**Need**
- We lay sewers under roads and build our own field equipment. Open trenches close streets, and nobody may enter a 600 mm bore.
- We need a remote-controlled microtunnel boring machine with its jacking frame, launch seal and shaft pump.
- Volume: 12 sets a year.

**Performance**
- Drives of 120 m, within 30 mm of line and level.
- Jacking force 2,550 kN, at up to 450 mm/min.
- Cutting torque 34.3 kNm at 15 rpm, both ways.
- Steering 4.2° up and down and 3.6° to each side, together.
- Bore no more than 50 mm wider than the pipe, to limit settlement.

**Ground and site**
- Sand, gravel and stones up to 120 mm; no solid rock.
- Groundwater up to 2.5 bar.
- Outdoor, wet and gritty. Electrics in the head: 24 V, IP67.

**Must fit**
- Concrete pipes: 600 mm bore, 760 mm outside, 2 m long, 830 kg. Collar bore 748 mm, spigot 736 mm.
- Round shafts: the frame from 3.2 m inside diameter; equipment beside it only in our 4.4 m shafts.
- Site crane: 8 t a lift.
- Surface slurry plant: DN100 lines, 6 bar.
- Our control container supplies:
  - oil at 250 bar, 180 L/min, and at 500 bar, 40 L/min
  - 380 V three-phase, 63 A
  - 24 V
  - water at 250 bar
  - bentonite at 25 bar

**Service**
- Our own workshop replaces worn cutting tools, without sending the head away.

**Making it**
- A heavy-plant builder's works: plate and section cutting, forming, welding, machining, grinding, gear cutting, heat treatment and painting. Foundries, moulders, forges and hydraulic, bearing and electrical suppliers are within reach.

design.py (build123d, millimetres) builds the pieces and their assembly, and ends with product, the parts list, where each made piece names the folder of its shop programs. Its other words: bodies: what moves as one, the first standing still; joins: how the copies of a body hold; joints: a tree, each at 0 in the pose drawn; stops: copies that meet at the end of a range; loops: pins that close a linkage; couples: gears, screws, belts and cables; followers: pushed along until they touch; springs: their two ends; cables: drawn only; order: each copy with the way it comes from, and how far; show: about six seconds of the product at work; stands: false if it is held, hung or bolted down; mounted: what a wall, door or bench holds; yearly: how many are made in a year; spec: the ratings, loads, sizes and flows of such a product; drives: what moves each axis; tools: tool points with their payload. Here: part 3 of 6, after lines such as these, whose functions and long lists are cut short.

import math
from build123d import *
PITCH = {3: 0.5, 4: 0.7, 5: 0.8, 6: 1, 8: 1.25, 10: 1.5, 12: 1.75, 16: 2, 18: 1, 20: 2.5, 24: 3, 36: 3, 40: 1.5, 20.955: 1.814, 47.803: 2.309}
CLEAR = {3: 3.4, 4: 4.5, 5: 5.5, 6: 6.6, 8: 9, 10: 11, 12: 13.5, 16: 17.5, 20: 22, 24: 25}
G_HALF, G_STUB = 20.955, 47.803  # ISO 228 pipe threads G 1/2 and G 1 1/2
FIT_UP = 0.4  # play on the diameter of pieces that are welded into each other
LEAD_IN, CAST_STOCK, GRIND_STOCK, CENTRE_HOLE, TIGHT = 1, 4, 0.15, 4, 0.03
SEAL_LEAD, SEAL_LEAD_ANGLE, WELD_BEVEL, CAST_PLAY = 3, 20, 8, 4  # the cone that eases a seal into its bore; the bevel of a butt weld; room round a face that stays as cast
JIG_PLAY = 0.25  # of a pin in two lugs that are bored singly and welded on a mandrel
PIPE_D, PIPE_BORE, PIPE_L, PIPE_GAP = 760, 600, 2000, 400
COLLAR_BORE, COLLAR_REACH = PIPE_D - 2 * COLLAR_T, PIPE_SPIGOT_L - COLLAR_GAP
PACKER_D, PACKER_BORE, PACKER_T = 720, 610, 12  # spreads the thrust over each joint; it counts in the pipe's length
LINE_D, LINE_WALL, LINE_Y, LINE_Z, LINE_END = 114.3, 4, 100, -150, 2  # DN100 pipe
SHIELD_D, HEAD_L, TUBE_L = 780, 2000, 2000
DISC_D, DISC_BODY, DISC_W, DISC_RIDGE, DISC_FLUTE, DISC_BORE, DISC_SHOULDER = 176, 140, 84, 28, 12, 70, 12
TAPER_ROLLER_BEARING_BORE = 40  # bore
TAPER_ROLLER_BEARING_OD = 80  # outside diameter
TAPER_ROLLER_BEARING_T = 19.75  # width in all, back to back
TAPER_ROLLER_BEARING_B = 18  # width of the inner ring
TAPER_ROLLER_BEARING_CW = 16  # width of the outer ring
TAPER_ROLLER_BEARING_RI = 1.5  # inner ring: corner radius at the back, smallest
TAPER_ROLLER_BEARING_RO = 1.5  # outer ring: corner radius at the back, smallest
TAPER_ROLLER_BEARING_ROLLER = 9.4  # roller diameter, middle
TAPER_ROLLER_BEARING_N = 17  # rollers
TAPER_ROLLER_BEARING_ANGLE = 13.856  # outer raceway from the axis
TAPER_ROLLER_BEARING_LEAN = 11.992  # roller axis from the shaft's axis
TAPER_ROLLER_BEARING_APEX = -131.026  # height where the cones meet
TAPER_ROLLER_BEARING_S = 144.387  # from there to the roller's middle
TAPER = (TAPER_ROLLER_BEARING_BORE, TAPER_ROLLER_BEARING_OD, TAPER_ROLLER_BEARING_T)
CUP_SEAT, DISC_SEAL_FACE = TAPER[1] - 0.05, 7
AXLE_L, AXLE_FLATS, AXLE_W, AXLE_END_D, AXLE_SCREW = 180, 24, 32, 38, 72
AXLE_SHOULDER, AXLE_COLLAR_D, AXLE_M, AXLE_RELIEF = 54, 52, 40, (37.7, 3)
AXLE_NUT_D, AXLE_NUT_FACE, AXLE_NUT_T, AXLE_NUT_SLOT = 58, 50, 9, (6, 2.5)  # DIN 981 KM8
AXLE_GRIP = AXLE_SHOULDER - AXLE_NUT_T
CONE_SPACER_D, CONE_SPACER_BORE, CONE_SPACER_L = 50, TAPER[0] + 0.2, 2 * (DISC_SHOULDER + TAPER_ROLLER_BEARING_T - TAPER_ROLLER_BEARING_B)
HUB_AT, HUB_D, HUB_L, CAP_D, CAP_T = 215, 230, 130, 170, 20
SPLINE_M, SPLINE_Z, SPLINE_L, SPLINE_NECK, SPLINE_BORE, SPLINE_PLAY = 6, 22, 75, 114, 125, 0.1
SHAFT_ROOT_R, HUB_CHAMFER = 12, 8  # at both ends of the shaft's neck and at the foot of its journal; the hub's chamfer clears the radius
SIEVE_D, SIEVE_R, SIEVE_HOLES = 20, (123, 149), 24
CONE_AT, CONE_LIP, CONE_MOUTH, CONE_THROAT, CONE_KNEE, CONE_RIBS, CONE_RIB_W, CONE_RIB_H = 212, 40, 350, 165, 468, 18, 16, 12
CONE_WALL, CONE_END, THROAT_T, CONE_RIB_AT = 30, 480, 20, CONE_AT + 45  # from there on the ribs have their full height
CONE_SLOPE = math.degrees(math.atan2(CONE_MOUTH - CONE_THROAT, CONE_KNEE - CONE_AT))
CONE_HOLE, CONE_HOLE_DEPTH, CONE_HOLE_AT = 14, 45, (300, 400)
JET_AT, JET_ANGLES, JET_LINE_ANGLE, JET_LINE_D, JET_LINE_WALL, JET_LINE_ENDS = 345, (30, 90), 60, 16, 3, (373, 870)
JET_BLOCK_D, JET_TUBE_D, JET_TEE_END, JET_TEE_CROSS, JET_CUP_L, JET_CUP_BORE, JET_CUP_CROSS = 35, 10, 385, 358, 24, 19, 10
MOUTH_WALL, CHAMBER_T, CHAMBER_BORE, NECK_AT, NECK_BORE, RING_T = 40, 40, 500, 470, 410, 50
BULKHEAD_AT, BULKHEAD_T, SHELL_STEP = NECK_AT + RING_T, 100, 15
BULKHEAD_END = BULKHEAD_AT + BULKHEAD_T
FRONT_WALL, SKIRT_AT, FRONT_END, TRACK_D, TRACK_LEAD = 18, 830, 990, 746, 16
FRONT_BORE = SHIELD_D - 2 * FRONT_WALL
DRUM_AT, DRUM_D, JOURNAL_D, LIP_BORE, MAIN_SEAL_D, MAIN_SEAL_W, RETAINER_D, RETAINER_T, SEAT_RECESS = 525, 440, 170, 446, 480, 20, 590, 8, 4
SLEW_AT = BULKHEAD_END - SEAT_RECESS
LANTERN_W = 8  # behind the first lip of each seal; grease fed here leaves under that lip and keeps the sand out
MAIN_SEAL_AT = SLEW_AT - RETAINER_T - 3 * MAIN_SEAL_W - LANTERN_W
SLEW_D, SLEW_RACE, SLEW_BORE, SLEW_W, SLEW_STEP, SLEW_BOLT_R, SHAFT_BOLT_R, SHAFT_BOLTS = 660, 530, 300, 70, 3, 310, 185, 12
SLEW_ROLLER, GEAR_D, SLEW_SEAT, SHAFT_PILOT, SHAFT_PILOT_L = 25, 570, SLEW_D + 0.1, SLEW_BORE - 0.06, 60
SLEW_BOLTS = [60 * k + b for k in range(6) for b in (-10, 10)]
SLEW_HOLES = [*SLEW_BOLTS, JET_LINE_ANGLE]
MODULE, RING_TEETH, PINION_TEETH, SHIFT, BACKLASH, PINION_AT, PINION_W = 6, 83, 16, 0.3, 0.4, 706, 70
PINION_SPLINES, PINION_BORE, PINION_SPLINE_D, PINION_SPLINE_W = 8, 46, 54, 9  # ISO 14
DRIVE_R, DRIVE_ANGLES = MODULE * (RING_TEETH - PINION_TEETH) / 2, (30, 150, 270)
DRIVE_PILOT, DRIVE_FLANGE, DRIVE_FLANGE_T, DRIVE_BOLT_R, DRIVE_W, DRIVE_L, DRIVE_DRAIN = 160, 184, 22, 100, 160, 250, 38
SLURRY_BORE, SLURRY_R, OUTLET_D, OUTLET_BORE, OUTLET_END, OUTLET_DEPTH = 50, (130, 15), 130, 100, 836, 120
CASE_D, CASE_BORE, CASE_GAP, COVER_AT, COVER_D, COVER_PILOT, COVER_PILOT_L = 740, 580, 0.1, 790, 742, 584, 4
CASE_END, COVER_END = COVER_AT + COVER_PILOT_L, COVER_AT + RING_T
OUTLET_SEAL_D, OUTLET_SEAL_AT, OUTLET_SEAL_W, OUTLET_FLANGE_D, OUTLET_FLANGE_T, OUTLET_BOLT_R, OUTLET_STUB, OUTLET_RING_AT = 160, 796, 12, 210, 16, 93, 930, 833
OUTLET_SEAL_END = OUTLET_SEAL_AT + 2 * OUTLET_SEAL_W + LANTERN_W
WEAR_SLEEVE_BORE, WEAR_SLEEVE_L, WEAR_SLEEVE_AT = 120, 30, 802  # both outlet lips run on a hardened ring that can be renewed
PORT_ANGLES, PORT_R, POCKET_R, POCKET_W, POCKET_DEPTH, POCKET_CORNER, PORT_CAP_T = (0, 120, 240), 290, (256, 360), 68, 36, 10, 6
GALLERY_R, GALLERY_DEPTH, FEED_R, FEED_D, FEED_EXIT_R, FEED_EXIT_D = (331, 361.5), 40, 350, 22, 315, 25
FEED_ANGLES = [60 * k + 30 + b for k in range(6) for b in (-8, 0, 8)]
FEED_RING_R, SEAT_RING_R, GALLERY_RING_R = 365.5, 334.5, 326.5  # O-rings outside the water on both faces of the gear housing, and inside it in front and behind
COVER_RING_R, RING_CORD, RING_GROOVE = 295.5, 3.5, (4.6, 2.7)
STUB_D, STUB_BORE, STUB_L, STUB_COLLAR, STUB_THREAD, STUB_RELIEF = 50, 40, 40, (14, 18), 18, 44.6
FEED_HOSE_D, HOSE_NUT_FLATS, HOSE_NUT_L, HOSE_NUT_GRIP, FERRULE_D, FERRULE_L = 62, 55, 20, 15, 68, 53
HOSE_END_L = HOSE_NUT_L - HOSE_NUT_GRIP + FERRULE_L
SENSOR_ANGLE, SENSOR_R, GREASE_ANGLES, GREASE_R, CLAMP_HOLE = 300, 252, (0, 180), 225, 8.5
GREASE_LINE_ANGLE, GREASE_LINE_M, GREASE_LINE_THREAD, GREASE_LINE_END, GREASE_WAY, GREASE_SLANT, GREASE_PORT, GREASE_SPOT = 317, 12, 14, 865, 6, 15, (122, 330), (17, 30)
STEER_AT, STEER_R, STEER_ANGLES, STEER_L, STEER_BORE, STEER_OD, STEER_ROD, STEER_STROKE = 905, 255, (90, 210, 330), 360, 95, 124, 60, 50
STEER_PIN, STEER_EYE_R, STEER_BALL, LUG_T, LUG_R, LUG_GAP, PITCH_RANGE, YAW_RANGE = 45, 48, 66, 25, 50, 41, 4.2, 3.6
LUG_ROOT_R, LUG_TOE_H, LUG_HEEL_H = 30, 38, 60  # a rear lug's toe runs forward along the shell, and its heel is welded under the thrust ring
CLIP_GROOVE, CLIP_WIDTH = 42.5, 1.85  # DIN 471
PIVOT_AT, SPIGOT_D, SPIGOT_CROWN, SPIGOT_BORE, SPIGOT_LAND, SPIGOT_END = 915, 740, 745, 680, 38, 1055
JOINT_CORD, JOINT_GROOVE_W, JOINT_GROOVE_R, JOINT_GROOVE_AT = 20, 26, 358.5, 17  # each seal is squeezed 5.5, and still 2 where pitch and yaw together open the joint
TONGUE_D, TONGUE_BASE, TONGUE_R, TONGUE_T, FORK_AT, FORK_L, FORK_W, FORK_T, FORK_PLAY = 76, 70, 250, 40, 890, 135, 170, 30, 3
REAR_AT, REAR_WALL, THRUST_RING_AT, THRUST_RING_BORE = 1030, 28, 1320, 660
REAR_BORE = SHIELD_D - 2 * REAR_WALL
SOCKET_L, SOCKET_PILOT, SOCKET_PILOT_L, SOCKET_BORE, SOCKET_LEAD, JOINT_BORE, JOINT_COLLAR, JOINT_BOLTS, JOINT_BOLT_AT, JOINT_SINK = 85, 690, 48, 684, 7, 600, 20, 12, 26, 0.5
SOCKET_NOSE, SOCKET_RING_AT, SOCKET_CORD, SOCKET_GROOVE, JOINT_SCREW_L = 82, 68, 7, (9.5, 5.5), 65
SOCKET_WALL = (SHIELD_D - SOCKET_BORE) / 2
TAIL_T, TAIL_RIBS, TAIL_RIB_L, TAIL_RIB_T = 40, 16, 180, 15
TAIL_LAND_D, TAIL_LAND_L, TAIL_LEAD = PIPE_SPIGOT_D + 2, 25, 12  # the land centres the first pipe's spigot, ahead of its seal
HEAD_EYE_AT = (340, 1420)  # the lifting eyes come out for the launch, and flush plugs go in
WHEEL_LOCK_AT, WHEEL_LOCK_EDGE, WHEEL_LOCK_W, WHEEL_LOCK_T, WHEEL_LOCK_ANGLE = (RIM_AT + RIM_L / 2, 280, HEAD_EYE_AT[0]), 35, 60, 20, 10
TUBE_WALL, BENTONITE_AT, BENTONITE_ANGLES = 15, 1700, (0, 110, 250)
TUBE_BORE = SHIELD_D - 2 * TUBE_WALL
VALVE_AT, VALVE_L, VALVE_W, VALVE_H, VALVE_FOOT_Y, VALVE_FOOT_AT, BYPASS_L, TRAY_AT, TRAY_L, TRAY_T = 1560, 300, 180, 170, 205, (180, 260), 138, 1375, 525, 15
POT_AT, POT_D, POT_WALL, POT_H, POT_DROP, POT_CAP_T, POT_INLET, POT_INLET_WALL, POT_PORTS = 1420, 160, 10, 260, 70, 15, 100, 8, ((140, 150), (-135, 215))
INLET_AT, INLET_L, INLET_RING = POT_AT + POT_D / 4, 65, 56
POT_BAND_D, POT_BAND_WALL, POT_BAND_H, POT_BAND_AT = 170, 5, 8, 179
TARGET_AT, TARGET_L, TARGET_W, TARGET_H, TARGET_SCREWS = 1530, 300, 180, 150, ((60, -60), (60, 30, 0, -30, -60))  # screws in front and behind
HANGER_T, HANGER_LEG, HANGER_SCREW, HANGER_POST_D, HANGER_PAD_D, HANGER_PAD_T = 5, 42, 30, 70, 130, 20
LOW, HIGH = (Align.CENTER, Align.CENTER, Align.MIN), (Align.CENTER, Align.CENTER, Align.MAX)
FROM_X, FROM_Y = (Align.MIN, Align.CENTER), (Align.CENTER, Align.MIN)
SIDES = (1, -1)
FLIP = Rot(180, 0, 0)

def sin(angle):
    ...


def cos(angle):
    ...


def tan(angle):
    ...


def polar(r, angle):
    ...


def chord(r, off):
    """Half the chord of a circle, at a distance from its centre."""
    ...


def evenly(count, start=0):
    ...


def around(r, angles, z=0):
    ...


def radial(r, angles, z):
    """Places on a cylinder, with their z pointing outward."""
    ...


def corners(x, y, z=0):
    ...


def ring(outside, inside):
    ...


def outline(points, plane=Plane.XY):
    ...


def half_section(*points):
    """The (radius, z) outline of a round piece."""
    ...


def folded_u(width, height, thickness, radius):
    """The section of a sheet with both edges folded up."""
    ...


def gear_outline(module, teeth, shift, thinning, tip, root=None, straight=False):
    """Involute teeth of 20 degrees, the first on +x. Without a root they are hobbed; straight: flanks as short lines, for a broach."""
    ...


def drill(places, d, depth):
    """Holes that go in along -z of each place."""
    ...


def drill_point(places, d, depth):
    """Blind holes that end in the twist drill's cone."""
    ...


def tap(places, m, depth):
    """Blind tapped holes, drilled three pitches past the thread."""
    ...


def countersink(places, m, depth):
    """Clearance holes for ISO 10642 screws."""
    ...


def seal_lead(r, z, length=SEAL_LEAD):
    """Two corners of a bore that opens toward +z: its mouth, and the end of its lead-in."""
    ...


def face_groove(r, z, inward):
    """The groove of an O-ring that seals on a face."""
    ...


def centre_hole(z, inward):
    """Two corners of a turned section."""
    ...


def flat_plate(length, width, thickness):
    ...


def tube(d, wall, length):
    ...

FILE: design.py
def disc_side(stock=0):
    half, seat = DISC_W / 2, CUP_SEAT / 2 - stock
    return [(DISC_BORE / 2, DISC_SHOULDER), (seat, DISC_SHOULDER), (seat, half - LEAD_IN - stock), (seat + LEAD_IN + stock, half), (DISC_BODY / 2, half), (DISC_D / 2, DISC_RIDGE + 2)]


def make_disc_cutter():
    r, side = DISC_D / 2, disc_side()
    with BuildPart() as disc:
        revolve(half_section(*side, *[(x, -z) for x, z in side[::-1]]), Axis.Z)
        with Locations(*[(0, 0, way * DISC_RIDGE / 2) for way in SIDES]):
            Torus(r, DISC_FLUTE, mode=Mode.SUBTRACT)
    return disc.part


def axle_section(stock=0):
    half, end, r, collar, screw = AXLE_L / 2, AXLE_END_D / 2, (TAPER[0] + TIGHT) / 2 + stock, AXLE_COLLAR_D / 2, AXLE_M / 2
    relief, start = AXLE_RELIEF[0] / 2, LEAD_IN - AXLE_GRIP
    journal = start + AXLE_RELIEF[1]
    return [*centre_hole(-half, 1), (end - LEAD_IN, -half), (end, LEAD_IN - half), (end, -AXLE_SHOULDER), (screw, LEAD_IN - AXLE_SHOULDER), (screw, start), (relief, start), (relief, journal),
            (screw - LEAD_IN / 2, journal), (r, journal + LEAD_IN / 2 + stock), (r, AXLE_GRIP), (collar, AXLE_GRIP), (collar, AXLE_SHOULDER), (end, AXLE_SHOULDER), (end, half - LEAD_IN), (end - LEAD_IN, half), (0, half)]


def make_disc_axle():
    """The nut clamps seals, cones and spacer against the collar."""
    with BuildPart() as axle:
        revolve(half_section(*axle_section()), Axis.Z)
        for way in SIDES:
            with BuildSketch(Plane.XY.offset(way * AXLE_SHOULDER)):
                Circle(AXLE_COLLAR_D)
                Rectangle(AXLE_FLATS, AXLE_W, mode=Mode.SUBTRACT)
            extrude(amount=way * AXLE_L / 2, mode=Mode.SUBTRACT)
        drill([Location((AXLE_FLATS / 2, 0, way * AXLE_SCREW), (0, 90, 0)) for way in SIDES], CLEAR[12], AXLE_FLATS)
    return axle.part


def make_cone_spacer():
    """It is ground to suit its pair of bearings, for 0.05 mm of preload."""
    return plain_ring(CONE_SPACER_D, CONE_SPACER_BORE, CONE_SPACER_L)


def make_axle_nut():
    r, (wide, deep) = AXLE_NUT_D / 2, AXLE_NUT_SLOT
    with BuildPart() as nut:
        revolve(half_section((AXLE_M / 2, 0), (AXLE_NUT_FACE / 2, 0), (r, (r - AXLE_NUT_FACE / 2) * tan(30)), (r, AXLE_NUT_T), (AXLE_M / 2, AXLE_NUT_T)), Axis.Z)
        with PolarLocations(r, 4, start_angle=45):
            Box(2 * deep, wide, AXLE_NUT_T, align=LOW, mode=Mode.SUBTRACT)
    return nut.part


def make_taper_roller_bearing_outer_ring():
    slope = math.tan(math.radians(TAPER_ROLLER_BEARING_ANGLE))
    with BuildPart() as ring:
        Cylinder(TAPER_ROLLER_BEARING_OD / 2, TAPER_ROLLER_BEARING_CW, align=(Align.CENTER, Align.CENTER, Align.MIN))
        fillet(ring.edges().filter_by(GeomType.CIRCLE).sort_by(Axis.Z)[0], TAPER_ROLLER_BEARING_RO)
        Cone(0.04 - TAPER_ROLLER_BEARING_APEX * slope, 0.04 + (TAPER_ROLLER_BEARING_CW - TAPER_ROLLER_BEARING_APEX) * slope, TAPER_ROLLER_BEARING_CW, align=(Align.CENTER, Align.CENTER, Align.MIN), mode=Mode.SUBTRACT)
    return ring.part

def make_taper_roller_bearing_inner_ring():
    half = math.radians(TAPER_ROLLER_BEARING_ANGLE - TAPER_ROLLER_BEARING_LEAN)  # the roller's own taper
    slope = math.tan(math.radians(TAPER_ROLLER_BEARING_LEAN) - half)
    long = 0.68 * TAPER_ROLLER_BEARING_B
    low, high = TAPER_ROLLER_BEARING_T - 0.87 * TAPER_ROLLER_BEARING_B, TAPER_ROLLER_BEARING_T - 0.19 * TAPER_ROLLER_BEARING_B  # the raceway lies between two ribs
    r_low, r_high = (low - TAPER_ROLLER_BEARING_APEX) * slope + 0.05, (high - TAPER_ROLLER_BEARING_APEX) * slope + 0.05
    cage = (TAPER_ROLLER_BEARING_BORE + TAPER_ROLLER_BEARING_OD) / 4 + 0.2 * TAPER_ROLLER_BEARING_ROLLER
    flare = 0.41 * TAPER_ROLLER_BEARING_B * math.tan(math.radians(TAPER_ROLLER_BEARING_LEAN))
    with BuildPart() as ring:
        with Locations((0, 0, (low + high) / 2)):
            Cone(cage - flare, cage + flare, 0.82 * TAPER_ROLLER_BEARING_B)
            Cone(cage - flare - 0.12 * TAPER_ROLLER_BEARING_ROLLER, cage + flare - 0.12 * TAPER_ROLLER_BEARING_ROLLER, 0.82 * TAPER_ROLLER_BEARING_B, mode=Mode.SUBTRACT)
        with Locations(*[Rot(0, 0, 360 * k / TAPER_ROLLER_BEARING_N) * Pos(0, 0, TAPER_ROLLER_BEARING_APEX) * Rot(0, TAPER_ROLLER_BEARING_LEAN, 0) * Pos(0, 0, TAPER_ROLLER_BEARING_S) for k in range(TAPER_ROLLER_BEARING_N)]):
            Cone((TAPER_ROLLER_BEARING_S - long / 2) * math.tan(half), (TAPER_ROLLER_BEARING_S + long / 2) * math.tan(half), long)
        with BuildSketch(Plane.XZ):
            Polygon((TAPER_ROLLER_BEARING_BORE / 2, TAPER_ROLLER_BEARING_T - TAPER_ROLLER_BEARING_B), (r_low + 0.12 * TAPER_ROLLER_BEARING_ROLLER, TAPER_ROLLER_BEARING_T - TAPER_ROLLER_BEARING_B), (r_low + 0.12 * TAPER_ROLLER_BEARING_ROLLER, low), (r_low, low), (r_high, high),
                    (r_high + 0.35 * TAPER_ROLLER_BEARING_ROLLER, high), (r_high + 0.35 * TAPER_ROLLER_BEARING_ROLLER, TAPER_ROLLER_BEARING_T), (TAPER_ROLLER_BEARING_BORE / 2, TAPER_ROLLER_BEARING_T), align=None)
        revolve(axis=Axis.Z)
        fillet(ring.edges().filter_by(GeomType.CIRCLE).group_by(Axis.Z)[-1].sort_by(SortBy.RADIUS)[0], TAPER_ROLLER_BEARING_RI)
    return ring.part


def make_disc_seal():
    """The fixed half of a metal face seal: lapped ring, toric and retainer, pressed on the axle."""
    bore, outside, end = TAPER[0] / 2, TAPER[1] / 2 - 2, AXLE_GRIP - DISC_SHOULDER - TAPER[2]
    with BuildPart() as seal:
        revolve(half_section((bore, 0), (27, 0), (27, DISC_SEAL_FACE + 1), (32, DISC_SEAL_FACE + 1), (33, DISC_SEAL_FACE), (outside, DISC_SEAL_FACE), (outside, end - 4), (30, end), (bore, end)), Axis.Z)
    return seal.part


def make_disc_seal_ring():
    """The turning half, pressed into the cutter against the cup; the bearings are packed with grease behind it."""
    outside, cup = TAPER[1] / 2, TAPER_ROLLER_BEARING_CW - TAPER[2]
    with BuildPart() as seal:
        revolve(half_section((outside - 2.5, cup), (outside, cup), (outside, DISC_SEAL_FACE), (28, DISC_SEAL_FACE), (28, 1), (outside - 2.5, 1)), Axis.Z)
    return seal.part


# ---------------------------------------------------------------- front shield

def cone_r(s):
    return CONE_MOUTH + (CONE_THROAT - CONE_MOUTH) * (s - CONE_AT) / (CONE_KNEE - CONE_AT)


def cone_back(r):
    """The station at which the cone's back has a radius."""
    return CONE_AT + (CONE_MOUTH + CONE_WALL / cos(CONE_SLOPE) - r) / tan(CONE_SLOPE)


def cone_places(angles, s):
    """On the funnel's face, with z pointing into the crushing chamber."""
    return [place * Rot(0, -90 - CONE_SLOPE, 0) * Pos(0, 0, 1) for place in around(cone_r(s), angles, s)]


def cone_outside():
    seat, neck = SHIELD_D / 2 - MOUTH_WALL - CAST_PLAY, NECK_BORE / 2 - CAST_PLAY
    return [(SHIELD_D / 2, CONE_AT), (SHIELD_D / 2 - 0.8, CONE_AT + CONE_LIP), (seat, CONE_AT + CONE_LIP), (seat - 0.4, cone_back(seat - 0.4)), (neck, cone_back(neck)), (neck - 0.4, CONE_END)]


def cone_ribs():
    crest, base = CONE_RIB_W / 2 - 2, CONE_RIB_W / 2 + 4
    shape = outline([(0, -crest), (CONE_RIB_H + 5, -base), (CONE_RIB_H + 5, base), (0, crest)])
    with BuildPart() as rib:
        loft([Pos(cone_r(s) - high, 0, s) * shape for s, high in ((CONE_RIB_AT - 20, -1), (CONE_RIB_AT, CONE_RIB_H), (CONE_KNEE - 28, CONE_RIB_H), (CONE_KNEE - 2, -1))], ruled=True)
    return [Rot(0, 0, a) * rib.part for a in evenly(CONE_RIBS)]


def cone_blank():
    with BuildPart() as cone:
        revolve(half_section(*cone_outside(), (CONE_THROAT - 0.4, CONE_END), (CONE_THROAT, CONE_KNEE), (CONE_MOUTH, CONE_AT)), Axis.Z)
        add(cone_ribs())
    return cone.part


def make_crusher_cone():
    with BuildPart() as cone:
        add(cone_blank())
        drill([place for s in CONE_HOLE_AT for place in cone_places(evenly(CONE_RIBS, 180 / CONE_RIBS), s)], CONE_HOLE, CONE_HOLE_DEPTH)
        drill(cone_places(JET_ANGLES, JET_AT), G_HALF, CONE_HOLE_DEPTH)
    return cone.part


def make_throat_ring():
    """It slides in the neck ring until it meets the cast cone; stones leave the crusher only through its holes"""
    with BuildPart() as sieve:
        extrude(ring(NECK_BORE - FIT_UP, JOURNAL_D + 2 * CAST_PLAY), amount=THROAT_T)
        for row, r in enumerate(SIEVE_R):
            drill(around(r, evenly(SIEVE_HOLES, row * 180 / SIEVE_HOLES), THROAT_T), SIEVE_D, THROAT_T)
    return sieve.part


def make_jet_nozzle():
    """Its taper thread seals in the cone, between two ribs; it is changed from the front."""
    with BuildPart() as nozzle:
        revolve(half_section((1, 0), (G_HALF / 2, 0), (G_HALF / 2, -20), (3, -20), (3, -4)), Axis.Z)
        with BuildSketch():
            RegularPolygon(12, 6, major_radius=False)
            Circle(1, mode=Mode.SUBTRACT)
        extrude(amount=10)
    return nozzle.part


def make_mouth_shell():
    with BuildPart() as shell:
        add(tube(SHIELD_D, MOUTH_WALL, NECK_AT - CONE_AT - CONE_LIP))
        drill([radial(SHIELD_D / 2, [0], s - CONE_AT - CONE_LIP)[0] for s in WHEEL_LOCK_AT[1:]], 24, MOUTH_WALL + 2)
    return shell.part


def ported_ring(outside, inside, thickness):
    with BuildPart() as plate:
        extrude(ring(outside, inside), amount=thickness)
        drill(around(FEED_EXIT_R, FEED_ANGLES, thickness), FEED_EXIT_D, thickness)
        drill(around(SLEW_BOLT_R, [JET_LINE_ANGLE], thickness), JET_LINE_D + 1, thickness)
    return plate.part


def make_chamber_ring():
    return ported_ring(SHIELD_D - 2 * MOUTH_WALL - FIT_UP, CHAMBER_BORE, CHAMBER_T)


def make_neck_ring():
    """It is flush with the skin, so that the launch seal runs over it; both edges are bevelled for their welds."""
    with BuildPart() as neck:
        add(ported_ring(SHIELD_D, NECK_BORE, RING_T))
        chamfer(neck.edges().filter_by(GeomType.CIRCLE).group_by(SortBy.RADIUS)[-1], WELD_BEVEL)
    return neck.part


def make_jet_line():
    """One unbroken tube takes the jets' 250 bar through bulkhead, bearing and gear cover."""
    return tube(JET_LINE_D, JET_LINE_WALL, JET_LINE_ENDS[1] - JET_LINE_ENDS[0])


def make_jet_tee():
    """z is the station; its mitred foot stands on the cone's back."""
    end = [Pos(0, 0, JET_TEE_END)]
    with BuildPart() as tee:
        Cylinder(JET_BLOCK_D / 2, JET_TEE_END, align=LOW)
        split(bisect_by=Plane((0, 0, cone_back(SLEW_BOLT_R)), z_dir=(cos(CONE_SLOPE), 0, sin(CONE_SLOPE))))
        drill_point(end, JET_LINE_D + 0.5, JET_TEE_END - JET_LINE_ENDS[0])
        drill(end, JET_LINE_D - 2 * JET_LINE_WALL - 2, JET_TEE_END - JET_TEE_CROSS)
        drill(radial(JET_BLOCK_D / 2, [90], JET_TEE_CROSS), JET_TUBE_D, JET_BLOCK_D)
    return tee.part


def make_jet_cup():
    """It shuts a nozzle's hole on the cone's back; a steel tube is welded between it and the tee."""
    with BuildPart() as cup:
        Cylinder(JET_BLOCK_D / 2, JET_CUP_L, align=LOW)
        drill_point([FLIP], JET_CUP_BORE, JET_CUP_CROSS + 2)
        drill(radial(JET_BLOCK_D / 2, [0], JET_CUP_CROSS), JET_TUBE_D, JET_BLOCK_D / 2)
    return cup.part


def feed_bores():
    """Where each slanting bore leaves the bulkhead's rear face, z pointing out, and its length."""
    slant = math.degrees(math.atan2(FEED_R - FEED_EXIT_R, BULKHEAD_T))
    return [place * Rot(0, slant, 0) * Pos(0, 0, FEED_D / 4) for place in around(FEED_R, FEED_ANGLES, BULKHEAD_END)], BULKHEAD_T / cos(slant) + FEED_D / 2


def grease_ways():
    """Mouth and depth of the two holes that lead from the grease line to the main seals' lantern ring."""
    lantern, run = MAIN_SEAL_AT + MAIN_SEAL_W + LANTERN_W / 2, SLEW_BOLT_R - MAIN_SEAL_D / 2
    cross = around(MAIN_SEAL_D / 2, [GREASE_LINE_ANGLE], lantern)[0] * Rot(0, GREASE_SLANT - 90, 0) * Pos(0, 0, 1)
    return (around(SLEW_BOLT_R, [GREASE_LINE_ANGLE], SLEW_AT)[0], SLEW_AT - lantern + run * tan(GREASE_SLANT) + GREASE_WAY), (cross, run / cos(GREASE_SLANT))


def make_bulkhead():
    """One solid ring holds the seals' bore and the bearing's seat; z is the station."""
    step, retainer, (feed, length), (down, cross) = (FRONT_BORE - FIT_UP) / 2, (RETAINER_D + 1) / 2, feed_bores(), grease_ways()
    jet = around(SLEW_BOLT_R, [JET_LINE_ANGLE], SLEW_AT)
    with BuildPart() as bulkhead:
        revolve(half_section((LIP_BORE / 2, BULKHEAD_AT), (SHIELD_D / 2, BULKHEAD_AT), (SHIELD_D / 2, BULKHEAD_END - SHELL_STEP), (step, BULKHEAD_END - SHELL_STEP), (step, BULKHEAD_END),
                             (SLEW_SEAT / 2 + LEAD_IN, BULKHEAD_END), (SLEW_SEAT / 2, BULKHEAD_END - LEAD_IN), (SLEW_SEAT / 2, SLEW_AT), (retainer, SLEW_AT), (retainer, SLEW_AT - RETAINER_T),
                             *seal_lead(MAIN_SEAL_D / 2, SLEW_AT - RETAINER_T), (MAIN_SEAL_D / 2, MAIN_SEAL_AT), (LIP_BORE / 2, MAIN_SEAL_AT)), Axis.Z)
        drill(feed, FEED_D, length)
        tap(around(SLEW_BOLT_R, SLEW_BOLTS, SLEW_AT), 20, 40)
        drill(jet, JET_LINE_D + 0.2, BULKHEAD_T)
        drill_point(jet, JET_LINE_D + 14, WELD_BEVEL / 2)  # sinks the jet line's weld under the seat
        drill([down[0]], GREASE_LINE_M, GREASE_LINE_THREAD + 3)
        drill([down[0]], round(GREASE_LINE_M - PITCH[GREASE_LINE_M], 1), down[1])
        drill([cross[0]], GREASE_WAY, cross[1])
    return bulkhead.part


def make_grease_line():
    return tube(GREASE_LINE_M, 3, GREASE_LINE_END - SLEW_AT + GREASE_LINE_THREAD)


def make_front_shell():
    return tube(SHIELD_D, FRONT_WALL, SKIRT_AT - BULKHEAD_END + SHELL_STEP)


def make_joint_skirt():
    """The joint's seals run in its bore; z is the station."""
    r = SHIELD_D / 2
    with BuildPart() as skirt:
        revolve(half_section((TRACK_D / 2, SKIRT_AT), (r - WELD_BEVEL, SKIRT_AT), (r, SKIRT_AT + WELD_BEVEL), (r, FRONT_END), *seal_lead(TRACK_D / 2, FRONT_END, TRACK_LEAD)), Axis.Z)
    return skirt.part


def lip_seal(shaft, outside, width):
    """Its open side, which faces the slurry, is at z = 0; a solid fabric back carries the lip."""
    r, o = shaft / 2, outside / 2 + 0.25
    with BuildPart() as seal:
        revolve(half_section((o, 0), (o, width), (r + 1, width), (r + 1, 0.45 * width), (r - 0.7, 0.25 * width), (r + 2, 0.1 * width), (r + 6, 0.1 * width), (r + 6, 0.4 * width), (o - 6, 0.4 * width), (o - 6, 0)), Axis.Z)
    return seal.part


def make_main_seal():
    return lip_seal(DRUM_D, MAIN_SEAL_D, MAIN_SEAL_W)


def make_outlet_seal():
    return lip_seal(OUTLET_D, OUTLET_SEAL_D, OUTLET_SEAL_W)


def lantern_ring(shaft, outside):
    r, o, land = shaft / 2 + 1.5, outside / 2 - 0.1, 1.5
    with BuildPart() as lantern:
        revolve(half_section((r, 0), (o, 0), (o, land), (o - 3, land), (o - 3, LANTERN_W - land), (o, LANTERN_W - land), (o, LANTERN_W), (r, LANTERN_W)), Axis.Z)
        drill(radial(o, evenly(4, 45), LANTERN_W / 2), 3, o - r + 1)
    return lantern.part


def make_seal_retainer():
    with BuildPart() as plate:
        extrude(ring(RETAINER_D, LIP_BORE), amount=RETAINER_T)
    return plate.part


def raceway(play=0):
    """The section that the crossed rollers sweep."""
    return half_section(*[(SLEW_RACE / 2 + x, SLEW_W / 2 + z) for x, z in (polar(SLEW_ROLLER * cos(45) + play, a) for a in evenly(4))])


def through_holes(top, length):
    """For the housing screws, the jet line and the grease line."""
    drill(around(SLEW_BOLT_R, SLEW_HOLES, top), CLEAR[20], length)
    drill(around(SLEW_BOLT_R, [GREASE_LINE_ANGLE], top), CLEAR[GREASE_LINE_M], length)


def make_slewing_outer():
    with BuildPart() as race:
        extrude(ring(SLEW_D, SLEW_RACE + 1), amount=SLEW_W)
        revolve(raceway(0.05), Axis.Z, mode=Mode.SUBTRACT)
        through_holes(SLEW_W, SLEW_W)
    return race.part


def make_gear_ring():
    """The slewing bearing's inner race, with its rollers and internal teeth."""
    pitch, r = MODULE * RING_TEETH / 2, SLEW_RACE / 2 - 0.5
    root, first, end = pitch + (1.25 + SHIFT) * MODULE, PINION_AT - 2 - SLEW_AT, PINION_AT + PINION_W + 2 - SLEW_AT
    with BuildPart() as race:
        revolve(half_section((SLEW_BORE / 2, SLEW_STEP), (r, SLEW_STEP), (r, SLEW_W + 2), (GEAR_D / 2, SLEW_W + 2), (GEAR_D / 2, end), (pitch - MODULE, end), (pitch - MODULE, first), (root + 2, first),
                             (root + 2, first - 4), (pitch - 2 * MODULE, first - 4), (pitch - 2 * MODULE, SLEW_W), (SLEW_BORE / 2, SLEW_W)), Axis.Z)
        extrude(Pos(0, 0, first) * gear_outline(MODULE, RING_TEETH, SHIFT, -BACKLASH / 2, root, pitch - (0.9 - SHIFT) * MODULE), amount=end - first, mode=Mode.SUBTRACT)
        revolve(raceway(), Axis.Z)
        bolts = around(SHAFT_BOLT_R, evenly(SHAFT_BOLTS, 15), SLEW_W)
        drill(bolts, CLEAR[20], SLEW_W)
        drill(bolts, 33, 21)
    return race.part


def slurry_bores():
    """Where each slanting bore enters the drum's face, z pointing out, and its length."""
    outer, inner = SLURRY_R
    rise = OUTLET_END - OUTLET_DEPTH - DRUM_AT
    slant = math.degrees(math.atan2(outer - inner, rise))
    return [place * Rot(0, 180 - slant, 0) * Pos(0, 0, SLURRY_BORE / 2) for place in around(outer, evenly(3), DRUM_AT)], rise / cos(slant) + SLURRY_BORE


def shaft_blank():
    tip, nose, neck, journal, drum, pilot, outlet = HUB_AT + 3, SPLINE_M * (SPLINE_Z + 2) / 2, SPLINE_NECK / 2, JOURNAL_D / 2, DRUM_D / 2, SHAFT_PILOT / 2, OUTLET_D / 2 - 1
    shoulder, flange, sleeve = HUB_AT + HUB_L, SLEW_AT + SLEW_STEP, WEAR_SLEEVE_BORE / 2 + TIGHT
    end, roots = flange + SHAFT_PILOT_L, [(neck, tip + SPLINE_L), (neck, shoulder), (journal, DRUM_AT)]
    with BuildPart() as shaft:
        with BuildSketch(Plane.XZ) as plan:
            add(outline([(0, tip), (nose - 3, tip), (nose, tip + 3), (nose, tip + SPLINE_L), *roots[:2], (journal - 2, shoulder), (journal, shoulder + 2), roots[2],
                         (drum - 3, DRUM_AT), (drum, DRUM_AT + 10), (drum, flange), (pilot, flange), (pilot, end - 2), (pilot - 2, end), (pilot - 20, end), (outlet, COVER_AT - 30),
                         (outlet, WEAR_SLEEVE_AT), (sleeve, WEAR_SLEEVE_AT), (sleeve, OUTLET_END - 4), (sleeve - 2, OUTLET_END), (OUTLET_BORE / 2, OUTLET_END), (OUTLET_BORE / 2, OUTLET_END - OUTLET_DEPTH), (0, OUTLET_END - OUTLET_DEPTH)]))
            fillet([plan.vertices().sort_by_distance((*root, 0))[0] for root in roots], SHAFT_ROOT_R)
        revolve(axis=Axis.Z)
    return shaft.part


def make_main_shaft():
    r, tip = SPLINE_M * SPLINE_Z / 2, HUB_AT + 3
    places, length = slurry_bores()
    with BuildPart() as shaft:
        add(shaft_blank())
        with BuildSketch(Plane.XY.offset(tip)):
            Circle(r + 3 * SPLINE_M)
            add(gear_outline(SPLINE_M, SPLINE_Z, 0, SPLINE_PLAY, r + SPLINE_M + 0.5), mode=Mode.SUBTRACT)
        extrude(amount=SPLINE_L + SHAFT_ROOT_R, mode=Mode.SUBTRACT)
        drill(places, SLURRY_BORE, length)
        tap(around(SHAFT_BOLT_R, evenly(SHAFT_BOLTS, 15), SLEW_AT + SLEW_STEP), 20, 42)
        tap([Pos(0, 0, tip) * FLIP], 20, 42)
    return shaft.part


def make_wear_sleeve():
    r, bore = OUTLET_D / 2, WEAR_SLEEVE_BORE / 2
    with BuildPart() as sleeve:
        revolve(half_section((bore, 0), (r, 0), (r, WEAR_SLEEVE_L - SEAL_LEAD), (r - LEAD_IN, WEAR_SLEEVE_L), (bore, WEAR_SLEEVE_L)), Axis.Z)
    return sleeve.part


def make_gear_housing():
    """It centres on the bearing, clamps it and leads the feed water past it; z is the station. It is filled with fluid grease, and both faces of the outer race take flange sealant."""
    front, seat, pilot, floor = BULKHEAD_END + CASE_GAP, SLEW_SEAT / 2, COVER_PILOT / 2, COVER_AT - 2
    with BuildPart() as housing:
        revolve(half_section((seat + LEAD_IN, front), (CASE_D / 2, front), (CASE_D / 2, CASE_END), (pilot + LEAD_IN / 2, CASE_END), (pilot, CASE_END - LEAD_IN / 2), (pilot, floor), (CASE_BORE / 2, floor),
                             (CASE_BORE / 2, SLEW_AT + SLEW_W), (seat, SLEW_AT + SLEW_W), (seat, front + LEAD_IN)), Axis.Z)
        extrude(Pos(0, 0, CASE_END) * ring(2 * GALLERY_R[1], 2 * GALLERY_R[0]), amount=-GALLERY_DEPTH, mode=Mode.SUBTRACT)
        drill(around(FEED_R, FEED_ANGLES, CASE_END), FEED_D, CASE_END - front)
        through_holes(CASE_END, CASE_END - front)
        for z, inward, inner in ((front, 1, SEAT_RING_R), (CASE_END, -1, GALLERY_RING_R)):
            for r in (inner, FEED_RING_R):
                face_groove(r, z, inward)
    return housing.part


def drive_bolts():
    return [motor * place for motor in around(DRIVE_R, DRIVE_ANGLES) for place in around(DRIVE_BOLT_R, evenly(4, 45))]


def pocket(inner, play=0):
    """A water pocket in the cover, from a radius out to the gallery."""
    with BuildSketch() as sketch:
        with Locations((inner, 0)):
            RectangleRounded(POCKET_R[1] - inner - play, POCKET_W - play, POCKET_CORNER, align=FROM_X)
    return sketch.sketch


def grease_port():
    """The floor of the spot face from which a hole slants to the outlet seals' lantern ring, z pointing out, and the hole's length."""
    (r, angle), drop, sink = GREASE_PORT, COVER_END - (OUTLET_SEAL_AT + OUTLET_SEAL_END) / 2, 14
    run = r - OUTLET_SEAL_D / 2
    return around(r, [angle], RING_T)[0] * Rot(0, math.degrees(math.atan2(run, drop)), 0) * Pos(0, 0, -sink), math.hypot(run, drop) - sink + GREASE_WAY


def make_gear_cover():
    top, (port, length), pilot, seat = Pos(0, 0, RING_T), grease_port(), COVER_PILOT / 2 - 0.05, OUTLET_SEAL_AT - COVER_AT
    with BuildPart() as cover:
        revolve(half_section((OUTLET_D / 2 + 2, 0), (pilot, 0), (pilot, COVER_PILOT_L), (COVER_D / 2, COVER_PILOT_L), (COVER_D / 2, RING_T), *seal_lead(OUTLET_SEAL_D / 2, RING_T),
                             (OUTLET_SEAL_D / 2, seat), (OUTLET_D / 2 + 2, seat)), Axis.Z)
        drill(around(DRIVE_R, DRIVE_ANGLES, RING_T), DRIVE_PILOT, RING_T)
        face_groove(COVER_RING_R, COVER_PILOT_L, 1)
        through_holes(RING_T, RING_T)
        tap([top * place for place in drive_bolts()], 16, 32)
        tap(around(OUTLET_BOLT_R, evenly(6), RING_T), 10, 22)
        drill(around(SENSOR_R, [SENSOR_ANGLE], RING_T), 18, RING_T)
        drill(around(GREASE_R, GREASE_ANGLES, RING_T), G_HALF, RING_T)
        for a in PORT_ANGLES:
            for inner, depth in ((POCKET_R[0], POCKET_DEPTH), (GALLERY_R[0], RING_T)):
                extrude(top * Rot(0, 0, a) * pocket(inner), amount=-depth, mode=Mode.SUBTRACT)
        drill_point([port * Pos(0, 0, GREASE_SPOT[1] + 3)], *GREASE_SPOT)
        tap([port], 8, 10)
        drill([port], GREASE_WAY, length)
    return cover.part


def make_port_cap():
    with BuildPart() as cap:
        extrude(pocket(POCKET_R[0], FIT_UP), amount=PORT_CAP_T)
        drill([Pos(PORT_R, 0, PORT_CAP_T)], STUB_D + 0.2, PORT_CAP_T)
    return cap.part


def make_grease_plug():
    """DIN 908 G 1/2"""
    with BuildPart() as plug:
        revolve(half_section((0, -14), (G_HALF / 2 - 1.2, -14), (G_HALF / 2, -12.8), (G_HALF / 2, 0), (13, 0), (13, 3.5), (12.5, 4), (0, 4)), Axis.Z)
        with BuildSketch(Plane.XY.offset(4)):
            RegularPolygon(5, 6, major_radius=False)
        extrude(amount=-7.5, mode=Mode.SUBTRACT)
    return plug.part


def ring_groove(bore, z):
    """The groove of an O-ring that seals in a bore."""
    wide, deep = RING_GROOVE
    with BuildPart() as groove:
        extrude(Pos(0, 0, z) * ring(bore + 1, bore - 2 * deep), amount=wide / 2, both=True)
    return groove.part


def make_hose_stub():
    """It is short, so that the clevis pins pass it; the hose is screwed on after them."""
    r, bore, (low, high), screw, relief, start = STUB_D / 2 - 0.1, STUB_BORE / 2, STUB_COLLAR, G_STUB / 2, STUB_RELIEF / 2, STUB_L - STUB_THREAD
    with BuildPart() as stub:
        revolve(half_section((bore, 0), (r, 0), (r, low), (r + 1.5, low), (r + 1.5, high), (relief, high), (relief, start), (screw, start), (screw, STUB_L - LEAD_IN), (screw - LEAD_IN, STUB_L), (bore, STUB_L)), Axis.Z)
    return stub.part


def make_hose_end():
    """z runs from the stub's end; the ferrule crimps 50 mm of hose onto four barbs."""
    bore, tail, hose, ferrule, neck = STUB_BORE / 2, STUB_D / 2, FEED_HOSE_D / 2, FERRULE_D / 2, HOSE_NUT_L - HOSE_NUT_GRIP
    barbs = [(r, HOSE_END_L - 10 * k) for k in range(1, 5) for r in (tail + 1.5, tail)]
    with BuildPart() as end:
        with BuildSketch(Plane.XY.offset(-HOSE_NUT_GRIP)):
            RegularPolygon(HOSE_NUT_FLATS / 2, 6, major_radius=False)
            Circle(G_STUB / 2, mode=Mode.SUBTRACT)
        extrude(amount=HOSE_NUT_L)
        revolve(half_section((tail, 0), (bore, 0), (bore, HOSE_END_L), (tail - 1, HOSE_END_L), *barbs, (tail, neck + 3), (hose, neck + 3), (hose, HOSE_END_L), (ferrule, HOSE_END_L), (ferrule, neck), (tail, neck)), Axis.Z)
    return end.part


def make_outlet_flange():
    nose, front, face = OUTLET_SEAL_D / 2 - 0.03, OUTLET_SEAL_END - COVER_END, OUTLET_END + 2 - COVER_END
    end = OUTLET_STUB - COVER_END
    with BuildPart() as outlet:
        revolve(half_section((OUTLET_D / 2 + 2, front), (nose - LEAD_IN, front), (nose, front + LEAD_IN), (nose, 0), (OUTLET_FLANGE_D / 2, 0), (OUTLET_FLANGE_D / 2, OUTLET_FLANGE_T), (LINE_D / 2, OUTLET_FLANGE_T),
                             (LINE_D / 2, end - 3), (LINE_D / 2 - 3, end), (OUTLET_BORE / 2, end), (OUTLET_BORE / 2, face), (OUTLET_D / 2 + 2, face)), Axis.Z)
        add(ring_groove(OUTLET_SEAL_D, OUTLET_RING_AT - COVER_END), mode=Mode.SUBTRACT)
        drill(around(OUTLET_BOLT_R, evenly(6), OUTLET_FLANGE_T), CLEAR[10], OUTLET_FLANGE_T)
    return outlet.part


def make_drive_motor():
    """Geared oil motor; z runs back from its mounting face."""
    with BuildPart() as motor:
        with BuildSketch():
            RectangleRounded(DRIVE_FLANGE, DRIVE_FLANGE, 22)
        extrude(amount=DRIVE_FLANGE_T)
        for start, end, width in ((DRIVE_FLANGE_T, 140, DRIVE_W - 8), (140, DRIVE_L - 12, DRIVE_W)):
            with BuildSketch(Plane.XY.offset(start)):
                Rectangle(width, width)
                Rectangle(width + 8, width + 8, rotation=45, mode=Mode.INTERSECT)
            extrude(amount=end - start)
        with Locations(*around(66, evenly(4), DRIVE_L - 12)):
            Cylinder(10, 12, align=LOW)
        with Locations(*[(0, side * 28, DRIVE_L - 12) for side in SIDES]):
            Cylinder(19, 22, align=LOW)  # the two G 1 ports with their fittings
        with Locations((DRIVE_DRAIN, 0, DRIVE_L - 12)):
            Cylinder(10, 22, align=LOW)  # G 1/4 case drain
        revolve(half_section((0, 0), (DRIVE_PILOT / 2 - 0.03, 0), (DRIVE_PILOT / 2 - 0.03, -20), (55, -45), (0, -45)), Axis.Z)
        drill([Pos(0, 0, 150)], 60.1, 200)
        drill(around(DRIVE_BOLT_R, evenly(4, 45), DRIVE_FLANGE_T), 18, DRIVE_FLANGE_T)
    return motor.part


def splines(deeper, wider):
    with BuildSketch() as sketch:
        with PolarLocations(PINION_BORE / 2 - 3, PINION_SPLINES):
            Rectangle((PINION_SPLINE_D - PINION_BORE) / 2 + 3 + deeper, PINION_SPLINE_W + wider, align=FROM_X)
    return sketch.sketch


def pinion_bore():
    with BuildSketch() as sketch:
        Circle(PINION_BORE / 2)
        add(splines(0.2, 0.08))
    return sketch.sketch


def make_drive_shaft():
    tip, r = PINION_AT - COVER_END, PINION_BORE / 2 - 0.01
    with BuildPart() as shaft:
        revolve(half_section((0, tip + 1), (r - LEAD_IN, tip + 1), (r, tip + 2), (r, tip + PINION_W), (30, tip + PINION_W), (30, 149.8), (0, 149.8)), Axis.Z)
        extrude(Pos(0, 0, tip + 2) * splines(-0.4, 0), amount=PINION_W - 2)
        tap([Pos(0, 0, tip + 1) * FLIP], 12, 28)
    return shaft.part


def make_pinion():
    r = MODULE * PINION_TEETH / 2
    with BuildPart() as pinion:
        extrude(gear_outline(MODULE, PINION_TEETH, SHIFT, BACKLASH / 2, r + (1 + SHIFT) * MODULE), amount=PINION_W)
        extrude(pinion_bore(), amount=PINION_W, mode=Mode.SUBTRACT)
    return pinion.part


def make_speed_sensor():
    with BuildPart() as sensor:
        revolve(half_section((0, -RING_T - 9), (8, -RING_T - 9), (8, -RING_T), (9, -RING_T), (9, 0), (12, 0), (12, 8), (7, 8), (7, 30), (0, 30)), Axis.Z)
    return sensor.part


# ---------------------------------------------------------------- steering joint

def make_front_lug():
    with BuildPart() as lug:
        with BuildSketch():
            Circle(LUG_R)
            Rectangle(2 * LUG_R, STEER_AT - COVER_END, align=(Align.CENTER, Align.MAX))
        extrude(amount=LUG_T)
        Hole(STEER_PIN / 2)
    return lug.part


def make_rear_lug():
    wall, back = chord(REAR_BORE / 2 - 0.1, LUG_GAP / 2 + LUG_T) - STEER_R, THRUST_RING_AT - STEER_AT - STEER_L
    seat, root = chord((THRUST_RING_BORE - FIT_UP) / 2, LUG_GAP / 2 + LUG_T) - STEER_R, (wall - LUG_TOE_H, -LUG_R)
    with BuildPart() as lug:
        with BuildSketch() as plan:
            add(outline([(5 - LUG_R, back), (5 - LUG_R, -30), (-25, -LUG_R), root, (wall - 20, -170), (wall, -170), (wall, back),
                         (seat, back), (seat, back + RING_T), (wall - LUG_HEEL_H, back + RING_T), (0, back)]))
            fillet(plan.vertices().sort_by_distance((*root, 0))[0], LUG_ROOT_R)
        extrude(amount=LUG_T)
        Hole(STEER_PIN / 2)
    return lug.part


def make_clevis_pin():
    r, grip = (STEER_PIN - JIG_PLAY) / 2, LUG_GAP + 2 * LUG_T + 0.3
    with BuildPart() as pin:
        revolve(half_section((0, 6), (r + 6, 6), (r + 6, 0), (r, 0), (r, -grip), (CLIP_GROOVE / 2, -grip), (CLIP_GROOVE / 2, -grip - CLIP_WIDTH), (r, -grip - CLIP_WIDTH), (r, -grip - 6), (r - LEAD_IN, -grip - 7), (0, -grip - 7)), Axis.Z)
    return pin.part


def make_circlip():
    with BuildPart() as clip:
        with BuildSketch():
            with Locations((0, 0.8)):
                Circle(25.2)
            with Locations((0, -24.5)):
                RectangleRounded(18, 6.7, 2)
            Circle(CLIP_GROOVE / 2, mode=Mode.SUBTRACT)
            Rectangle(6, 40, align=(Align.CENTER, Align.MAX), mode=Mode.SUBTRACT)
        extrude(amount=1.75)
    return clip.part


def spherical_eye(z):
    with BuildPart() as eye:
        with Locations(Location((0, 0, z), (90, 0, 0))):
            Cylinder(STEER_EYE_R, 30)
            Sphere(STEER_BALL / 2 + 0.05, rotation=(0, 0, 90), mode=Mode.SUBTRACT)
    return eye.part

def make_steering_barrel():
    rod, bore, front, rear = STEER_ROD / 2 + 0.05, STEER_BORE / 2, 105, STEER_L - 60
    with BuildPart() as barrel:
        revolve(half_section((rod, front), (STEER_OD / 2 - 3, front), (STEER_OD / 2, front + 3), (STEER_OD / 2, rear - 3), (STEER_OD / 2 - 3, rear), (0, rear), (0, rear - 35), (bore, rear - 35), (bore, front + 50), (rod, front + 50)), Axis.Z)
        with Locations((0, 0, rear)):
            Box(70, 30, 22, align=LOW)
        add(spherical_eye(STEER_L))
        with Locations((-STEER_OD / 2 - 5, 0, rear - 45)):
            Box(30, 50, 70)  # check valves and the plug of the stroke sensor
            Cylinder(10, 60, align=HIGH)  # relief valve
    return barrel.part


def make_steering_rod():
    first, last = 155 + STEER_STROKE / 2 + 0.5, STEER_L - 95 - STEER_STROKE / 2 - 0.5
    with BuildPart() as rod:
        revolve(half_section((0, 58), (STEER_ROD / 2, 58), (STEER_ROD / 2, first), (STEER_BORE / 2 - 0.05, first), (STEER_BORE / 2 - 0.05, last), (0, last)), Axis.Z)
        with Locations((0, 0, 38)):
            Box(50, 30, 22, align=LOW)
        add(spherical_eye(0))
    return rod.part


def make_eye_ball():
    with BuildPart() as ball:
        Sphere(STEER_BALL / 2)
        Box(STEER_BALL + 1, STEER_BALL + 1, LUG_GAP - 0.4, mode=Mode.INTERSECT)
        Hole(STEER_PIN / 2)
    return ball.part


def make_torque_key():
    """Its flanks are crowned, so that the joint can yaw. Two leaves are welded into one key"""
    reach, base, crown = PIVOT_AT - COVER_END, TONGUE_BASE / 2, 32
    with BuildPart() as key:
        with BuildSketch():
            with BuildLine():
                Polyline((0, 0), (base, 0), (base, reach - crown))
                ThreePointArc((base, reach - crown), (TONGUE_D / 2, reach), (base, reach + crown))
                Line((base, reach + crown), (0, reach + crown))
                mirror(about=Plane.YZ)
            make_face()
        extrude(amount=TONGUE_T)
    return key.part


def make_key_fork():
    with BuildPart() as fork:
        with BuildSketch():
            Rectangle(FORK_W, FORK_L, align=FROM_Y)
            Rectangle(TONGUE_D + 2 * FORK_PLAY, FORK_L - 40, align=FROM_Y, mode=Mode.SUBTRACT)
        extrude(amount=FORK_T)
    return fork.part


def make_spigot_ring():
    """The crown between the two seals centres the front shield; z runs back from the pivot."""
    end = SPIGOT_END - PIVOT_AT
    with BuildPart() as spigot:
        extrude(ring(REAR_BORE - FIT_UP, SPIGOT_BORE), amount=end)
        extrude(ring(SPIGOT_D, SPIGOT_BORE), amount=SPIGOT_LAND, both=True)
        extrude(ring(SPIGOT_CROWN, SPIGOT_BORE), amount=JOINT_GROOVE_AT, both=True)
        for side in SIDES:
            extrude(Pos(0, 0, side * JOINT_GROOVE_AT) * ring(SHIELD_D, 2 * JOINT_GROOVE_R), amount=JOINT_GROOVE_W / 2, both=True, mode=Mode.SUBTRACT)
    return spigot.part


def make_joint_seal():
    return o_ring(JOINT_GROOVE_R + JOINT_CORD / 2 - 0.2, JOINT_CORD)


def o_ring(r, cord):
    with BuildPart() as seal:
        Torus(r, cord / 2)
    return seal.part


# ---------------------------------------------------------------- rear shield and trailing tube

def make_rear_shell():
    with BuildPart() as shell:
        add(tube(SHIELD_D, REAR_WALL, HEAD_L - SOCKET_L - REAR_AT))
        drill(radial(SHIELD_D / 2, [0], HEAD_EYE_AT[1] - REAR_AT), 24, REAR_WALL + 2)
    return shell.part


def plain_ring(outside, inside, thickness):
    with BuildPart() as plate:
        extrude(ring(outside, inside), amount=thickness)
    return plate.part


def make_thrust_ring():
    return plain_ring(REAR_BORE - FIT_UP, THRUST_RING_BORE, RING_T)


def joint_screws(r):
    return radial(r, evenly(JOINT_BOLTS, 15), -JOINT_BOLT_AT)


def make_rear_flange():
    """The socket for the trailing tube; z runs back from the joint's face, on which the adapter's nose pushes at the launch."""
    r, pilot, bore = SHIELD_D / 2, SOCKET_PILOT / 2, SOCKET_BORE / 2
    with BuildPart() as socket:
        revolve(half_section((bore, -SOCKET_L), (r - WELD_BEVEL, -SOCKET_L), (r, WELD_BEVEL - SOCKET_L), (r, 0), *seal_lead(pilot, 0, SOCKET_LEAD), (pilot, -SOCKET_PILOT_L), *seal_lead(bore, -SOCKET_PILOT_L, SOCKET_LEAD)), Axis.Z)
        countersink(joint_screws(r - JOINT_SINK), 16, SOCKET_WALL)
    return socket.part


def make_tube_flange():
    r, pilot, nose, step = SHIELD_D / 2, *[(d - FIT_UP) / 2 for d in (SOCKET_PILOT, SOCKET_BORE, TUBE_BORE)]
    wide, deep = SOCKET_GROOVE
    with BuildPart() as spigot:
        revolve(half_section((JOINT_BORE / 2, -SOCKET_NOSE), (nose - LEAD_IN, -SOCKET_NOSE), (nose, LEAD_IN - SOCKET_NOSE), (nose, 2 - SOCKET_PILOT_L), (pilot, 2 - SOCKET_PILOT_L), (pilot, 0), (r, 0), (r, JOINT_COLLAR),
                             (step, JOINT_COLLAR), (step, JOINT_COLLAR + SHELL_STEP), (JOINT_BORE / 2, JOINT_COLLAR + SHELL_STEP)), Axis.Z)
        extrude(Pos(0, 0, -SOCKET_RING_AT) * ring(SHIELD_D, SOCKET_BORE - 2 * deep), amount=wide / 2, both=True, mode=Mode.SUBTRACT)
        tap(joint_screws(pilot), 16, 24)
    return spigot.part


def make_tail_ring():
    return plain_ring(TUBE_BORE - FIT_UP, PIPE_BORE, TAIL_T)


def make_tail_rib():
    """x runs out to the shell, y forward from the tail ring."""
    reach = (PIPE_BORE - TUBE_BORE) / 2 + 5
    with BuildPart() as rib:
        extrude(outline([(0, 0), (0, TAIL_RIB_L), (-TAIL_RIB_T, TAIL_RIB_L), (reach, TAIL_RIB_T), (reach, 0)]), amount=TAIL_RIB_T / 2, both=True)
    return rib.part


def make_trailing_shell():
    with BuildPart() as shell:
        add(tube(SHIELD_D, TUBE_WALL, TUBE_L - JOINT_COLLAR - PACKER_T))
        drill(radial(SHIELD_D / 2, BENTONITE_ANGLES, BENTONITE_AT - JOINT_COLLAR), G_HALF, TUBE_WALL + 2)
    return shell.part


def make_tail_socket():
    """It has the bore of the DN600 jacking pipe's collar; z runs back from the first pipe's nose."""
    r, land, bore = SHIELD_D / 2, TAIL_LAND_D / 2, COLLAR_BORE / 2
    with BuildPart() as socket:
        revolve(half_section((land, -PACKER_T), (r - WELD_BEVEL, -PACKER_T), (r, WELD_BEVEL - PACKER_T), (r, COLLAR_REACH), *seal_lead(bore, COLLAR_REACH, TAIL_LEAD), (bore, TAIL_LAND_L), (land, TAIL_LAND_L)), Axis.Z)
    return socket.part


def make_bentonite_nozzle():
    with BuildPart() as nozzle:
        revolve(half_section((3, -14.5), (G_HALF / 2, -14.5), (G_HALF / 2, 0), (14, 0), (14, 38), (3, 38)), Axis.Z)
        with BuildSketch():
            RegularPolygon(15, 6, major_radius=False)
            Circle(3, mode=Mode.SUBTRACT)
        extrude(amount=12)
    return nozzle.part


def make_valve_tray():
    with BuildPart() as tray:
        add(flat_plate(TRAY_L, 2 * chord(REAR_BORE / 2 - 0.1, VALVE_H / 2 + TRAY_T - LINE_Z), TRAY_T))
        drill([Pos(VALVE_AT + z - TRAY_AT, side * VALVE_FOOT_Y, TRAY_T) for side in SIDES for z in VALVE_FOOT_AT], 12, TRAY_T)
    return tray.part


def slurry_valve(side):
    """DN100 ball valve with its rotary actuator; x is up, and its foot lies toward side."""
    foot = VALVE_FOOT_Y - LINE_Y
    with BuildPart() as valve:
        Cylinder(LINE_D / 2, 55, align=HIGH)
        Box(VALVE_H, VALVE_W, 20, align=LOW)
        Cylinder(75, VALVE_L, align=LOW)
        with Locations(*corners(VALVE_H / 2 - 15, VALVE_W / 2 - 15)):
            Cylinder(8, VALVE_L, align=LOW)
        with Locations((0, 0, VALVE_L)):
            Box(VALVE_H, VALVE_W, 160, align=HIGH)
        with Locations(Location((0, side * VALVE_W / 2, VALVE_L - 80), (90, 0, 0))):
            Cylinder(60, 5)  # the actuator's cover
            with PolarLocations(48, 6):
                Cylinder(5, 11)
        with Locations((7.5 - VALVE_H / 2, side * foot, sum(VALVE_FOOT_AT) / 2)):
            Box(15, 34, 120)
        drill([Location((15 - VALVE_H / 2, side * foot, z), (0, 90, 0)) for z in VALVE_FOOT_AT], CLEAR[12], 15)
        drill([Pos(0, 0, VALVE_L)], OUTLET_BORE, VALVE_L + 55)
        if side > 0:
            drill([Location((VALVE_H / 2, 0, VALVE_L - 120), (0, 90, 0))], G_HALF, VALVE_H / 2)
    return valve.part


def make_discharge_valve():
    return slurry_valve(1)


def make_feed_valve():
    return slurry_valve(-1)


def make_bypass_valve():
    with BuildPart() as valve:
        with Locations(*[(0, side * LINE_Y, 0) for side in SIDES]):
            Cylinder(LINE_D / 2, BYPASS_L, align=LOW)
        Box(130, 2 * LINE_Y + 130, 78, align=LOW)
        with Locations((90, 0, 39)):
            Box(60, 70, 70)
        drill([Pos(0, side * LINE_Y, BYPASS_L) for side in SIDES], OUTLET_BORE, BYPASS_L)
    return valve.part


def make_pressure_sensor():
    with BuildPart() as sensor:
        revolve(half_section((0, -16), (G_HALF / 2, -16), (G_HALF / 2, 0), (14, 0), (14, 55), (8, 58), (8, 70), (0, 70)), Axis.Z)
    return sensor.part


def pot_ports():
    return [radial(POT_D / 2, [a], z)[0] for a, z in POT_PORTS]


def make_distributor():
    with BuildPart() as pot:
        add(tube(POT_D, POT_WALL, POT_H))
        drill(radial(POT_D / 2, [0], POT_DROP), POT_INLET, POT_D / 2)
        drill(pot_ports(), STUB_D, POT_D / 4)
    return pot.part


def make_distributor_floor():
    with BuildPart() as cap:
        Cylinder(POT_D / 2, POT_CAP_T, align=LOW)
    return cap.part


def make_distributor_lid():
    return plain_ring(POT_BAND_D, STUB_D + 0.2, POT_CAP_T)


def make_distributor_band():
    return tube(POT_BAND_D, POT_BAND_WALL, POT_BAND_H)


def make_distributor_inlet():
    r, bore = POT_INLET / 2 - 0.1, POT_INLET / 2 - POT_INLET_WALL
    with BuildPart() as inlet:
        revolve(half_section((bore, 0), (r, 0), (r, INLET_L - LEAD_IN), (r - LEAD_IN, INLET_L), (bore, INLET_L)), Axis.Z)
        add(ring_groove(OUTLET_BORE, INLET_RING), mode=Mode.SUBTRACT)
    return inlet.part


def make_target_hanger():
    span = TARGET_L + 2 * HANGER_T + FIT_UP
    with BuildPart() as hanger:
        extrude(folded_u(span, HANGER_LEG, HANGER_T, 2 * HANGER_T), amount=TARGET_W / 2, both=True)
        drill([Location((x, end * span / 2, HANGER_SCREW), (-end * 90, 0, 0)) for end, row in zip(SIDES, TARGET_SCREWS) for x in row], CLEAR[8], HANGER_T)
    return hanger.part
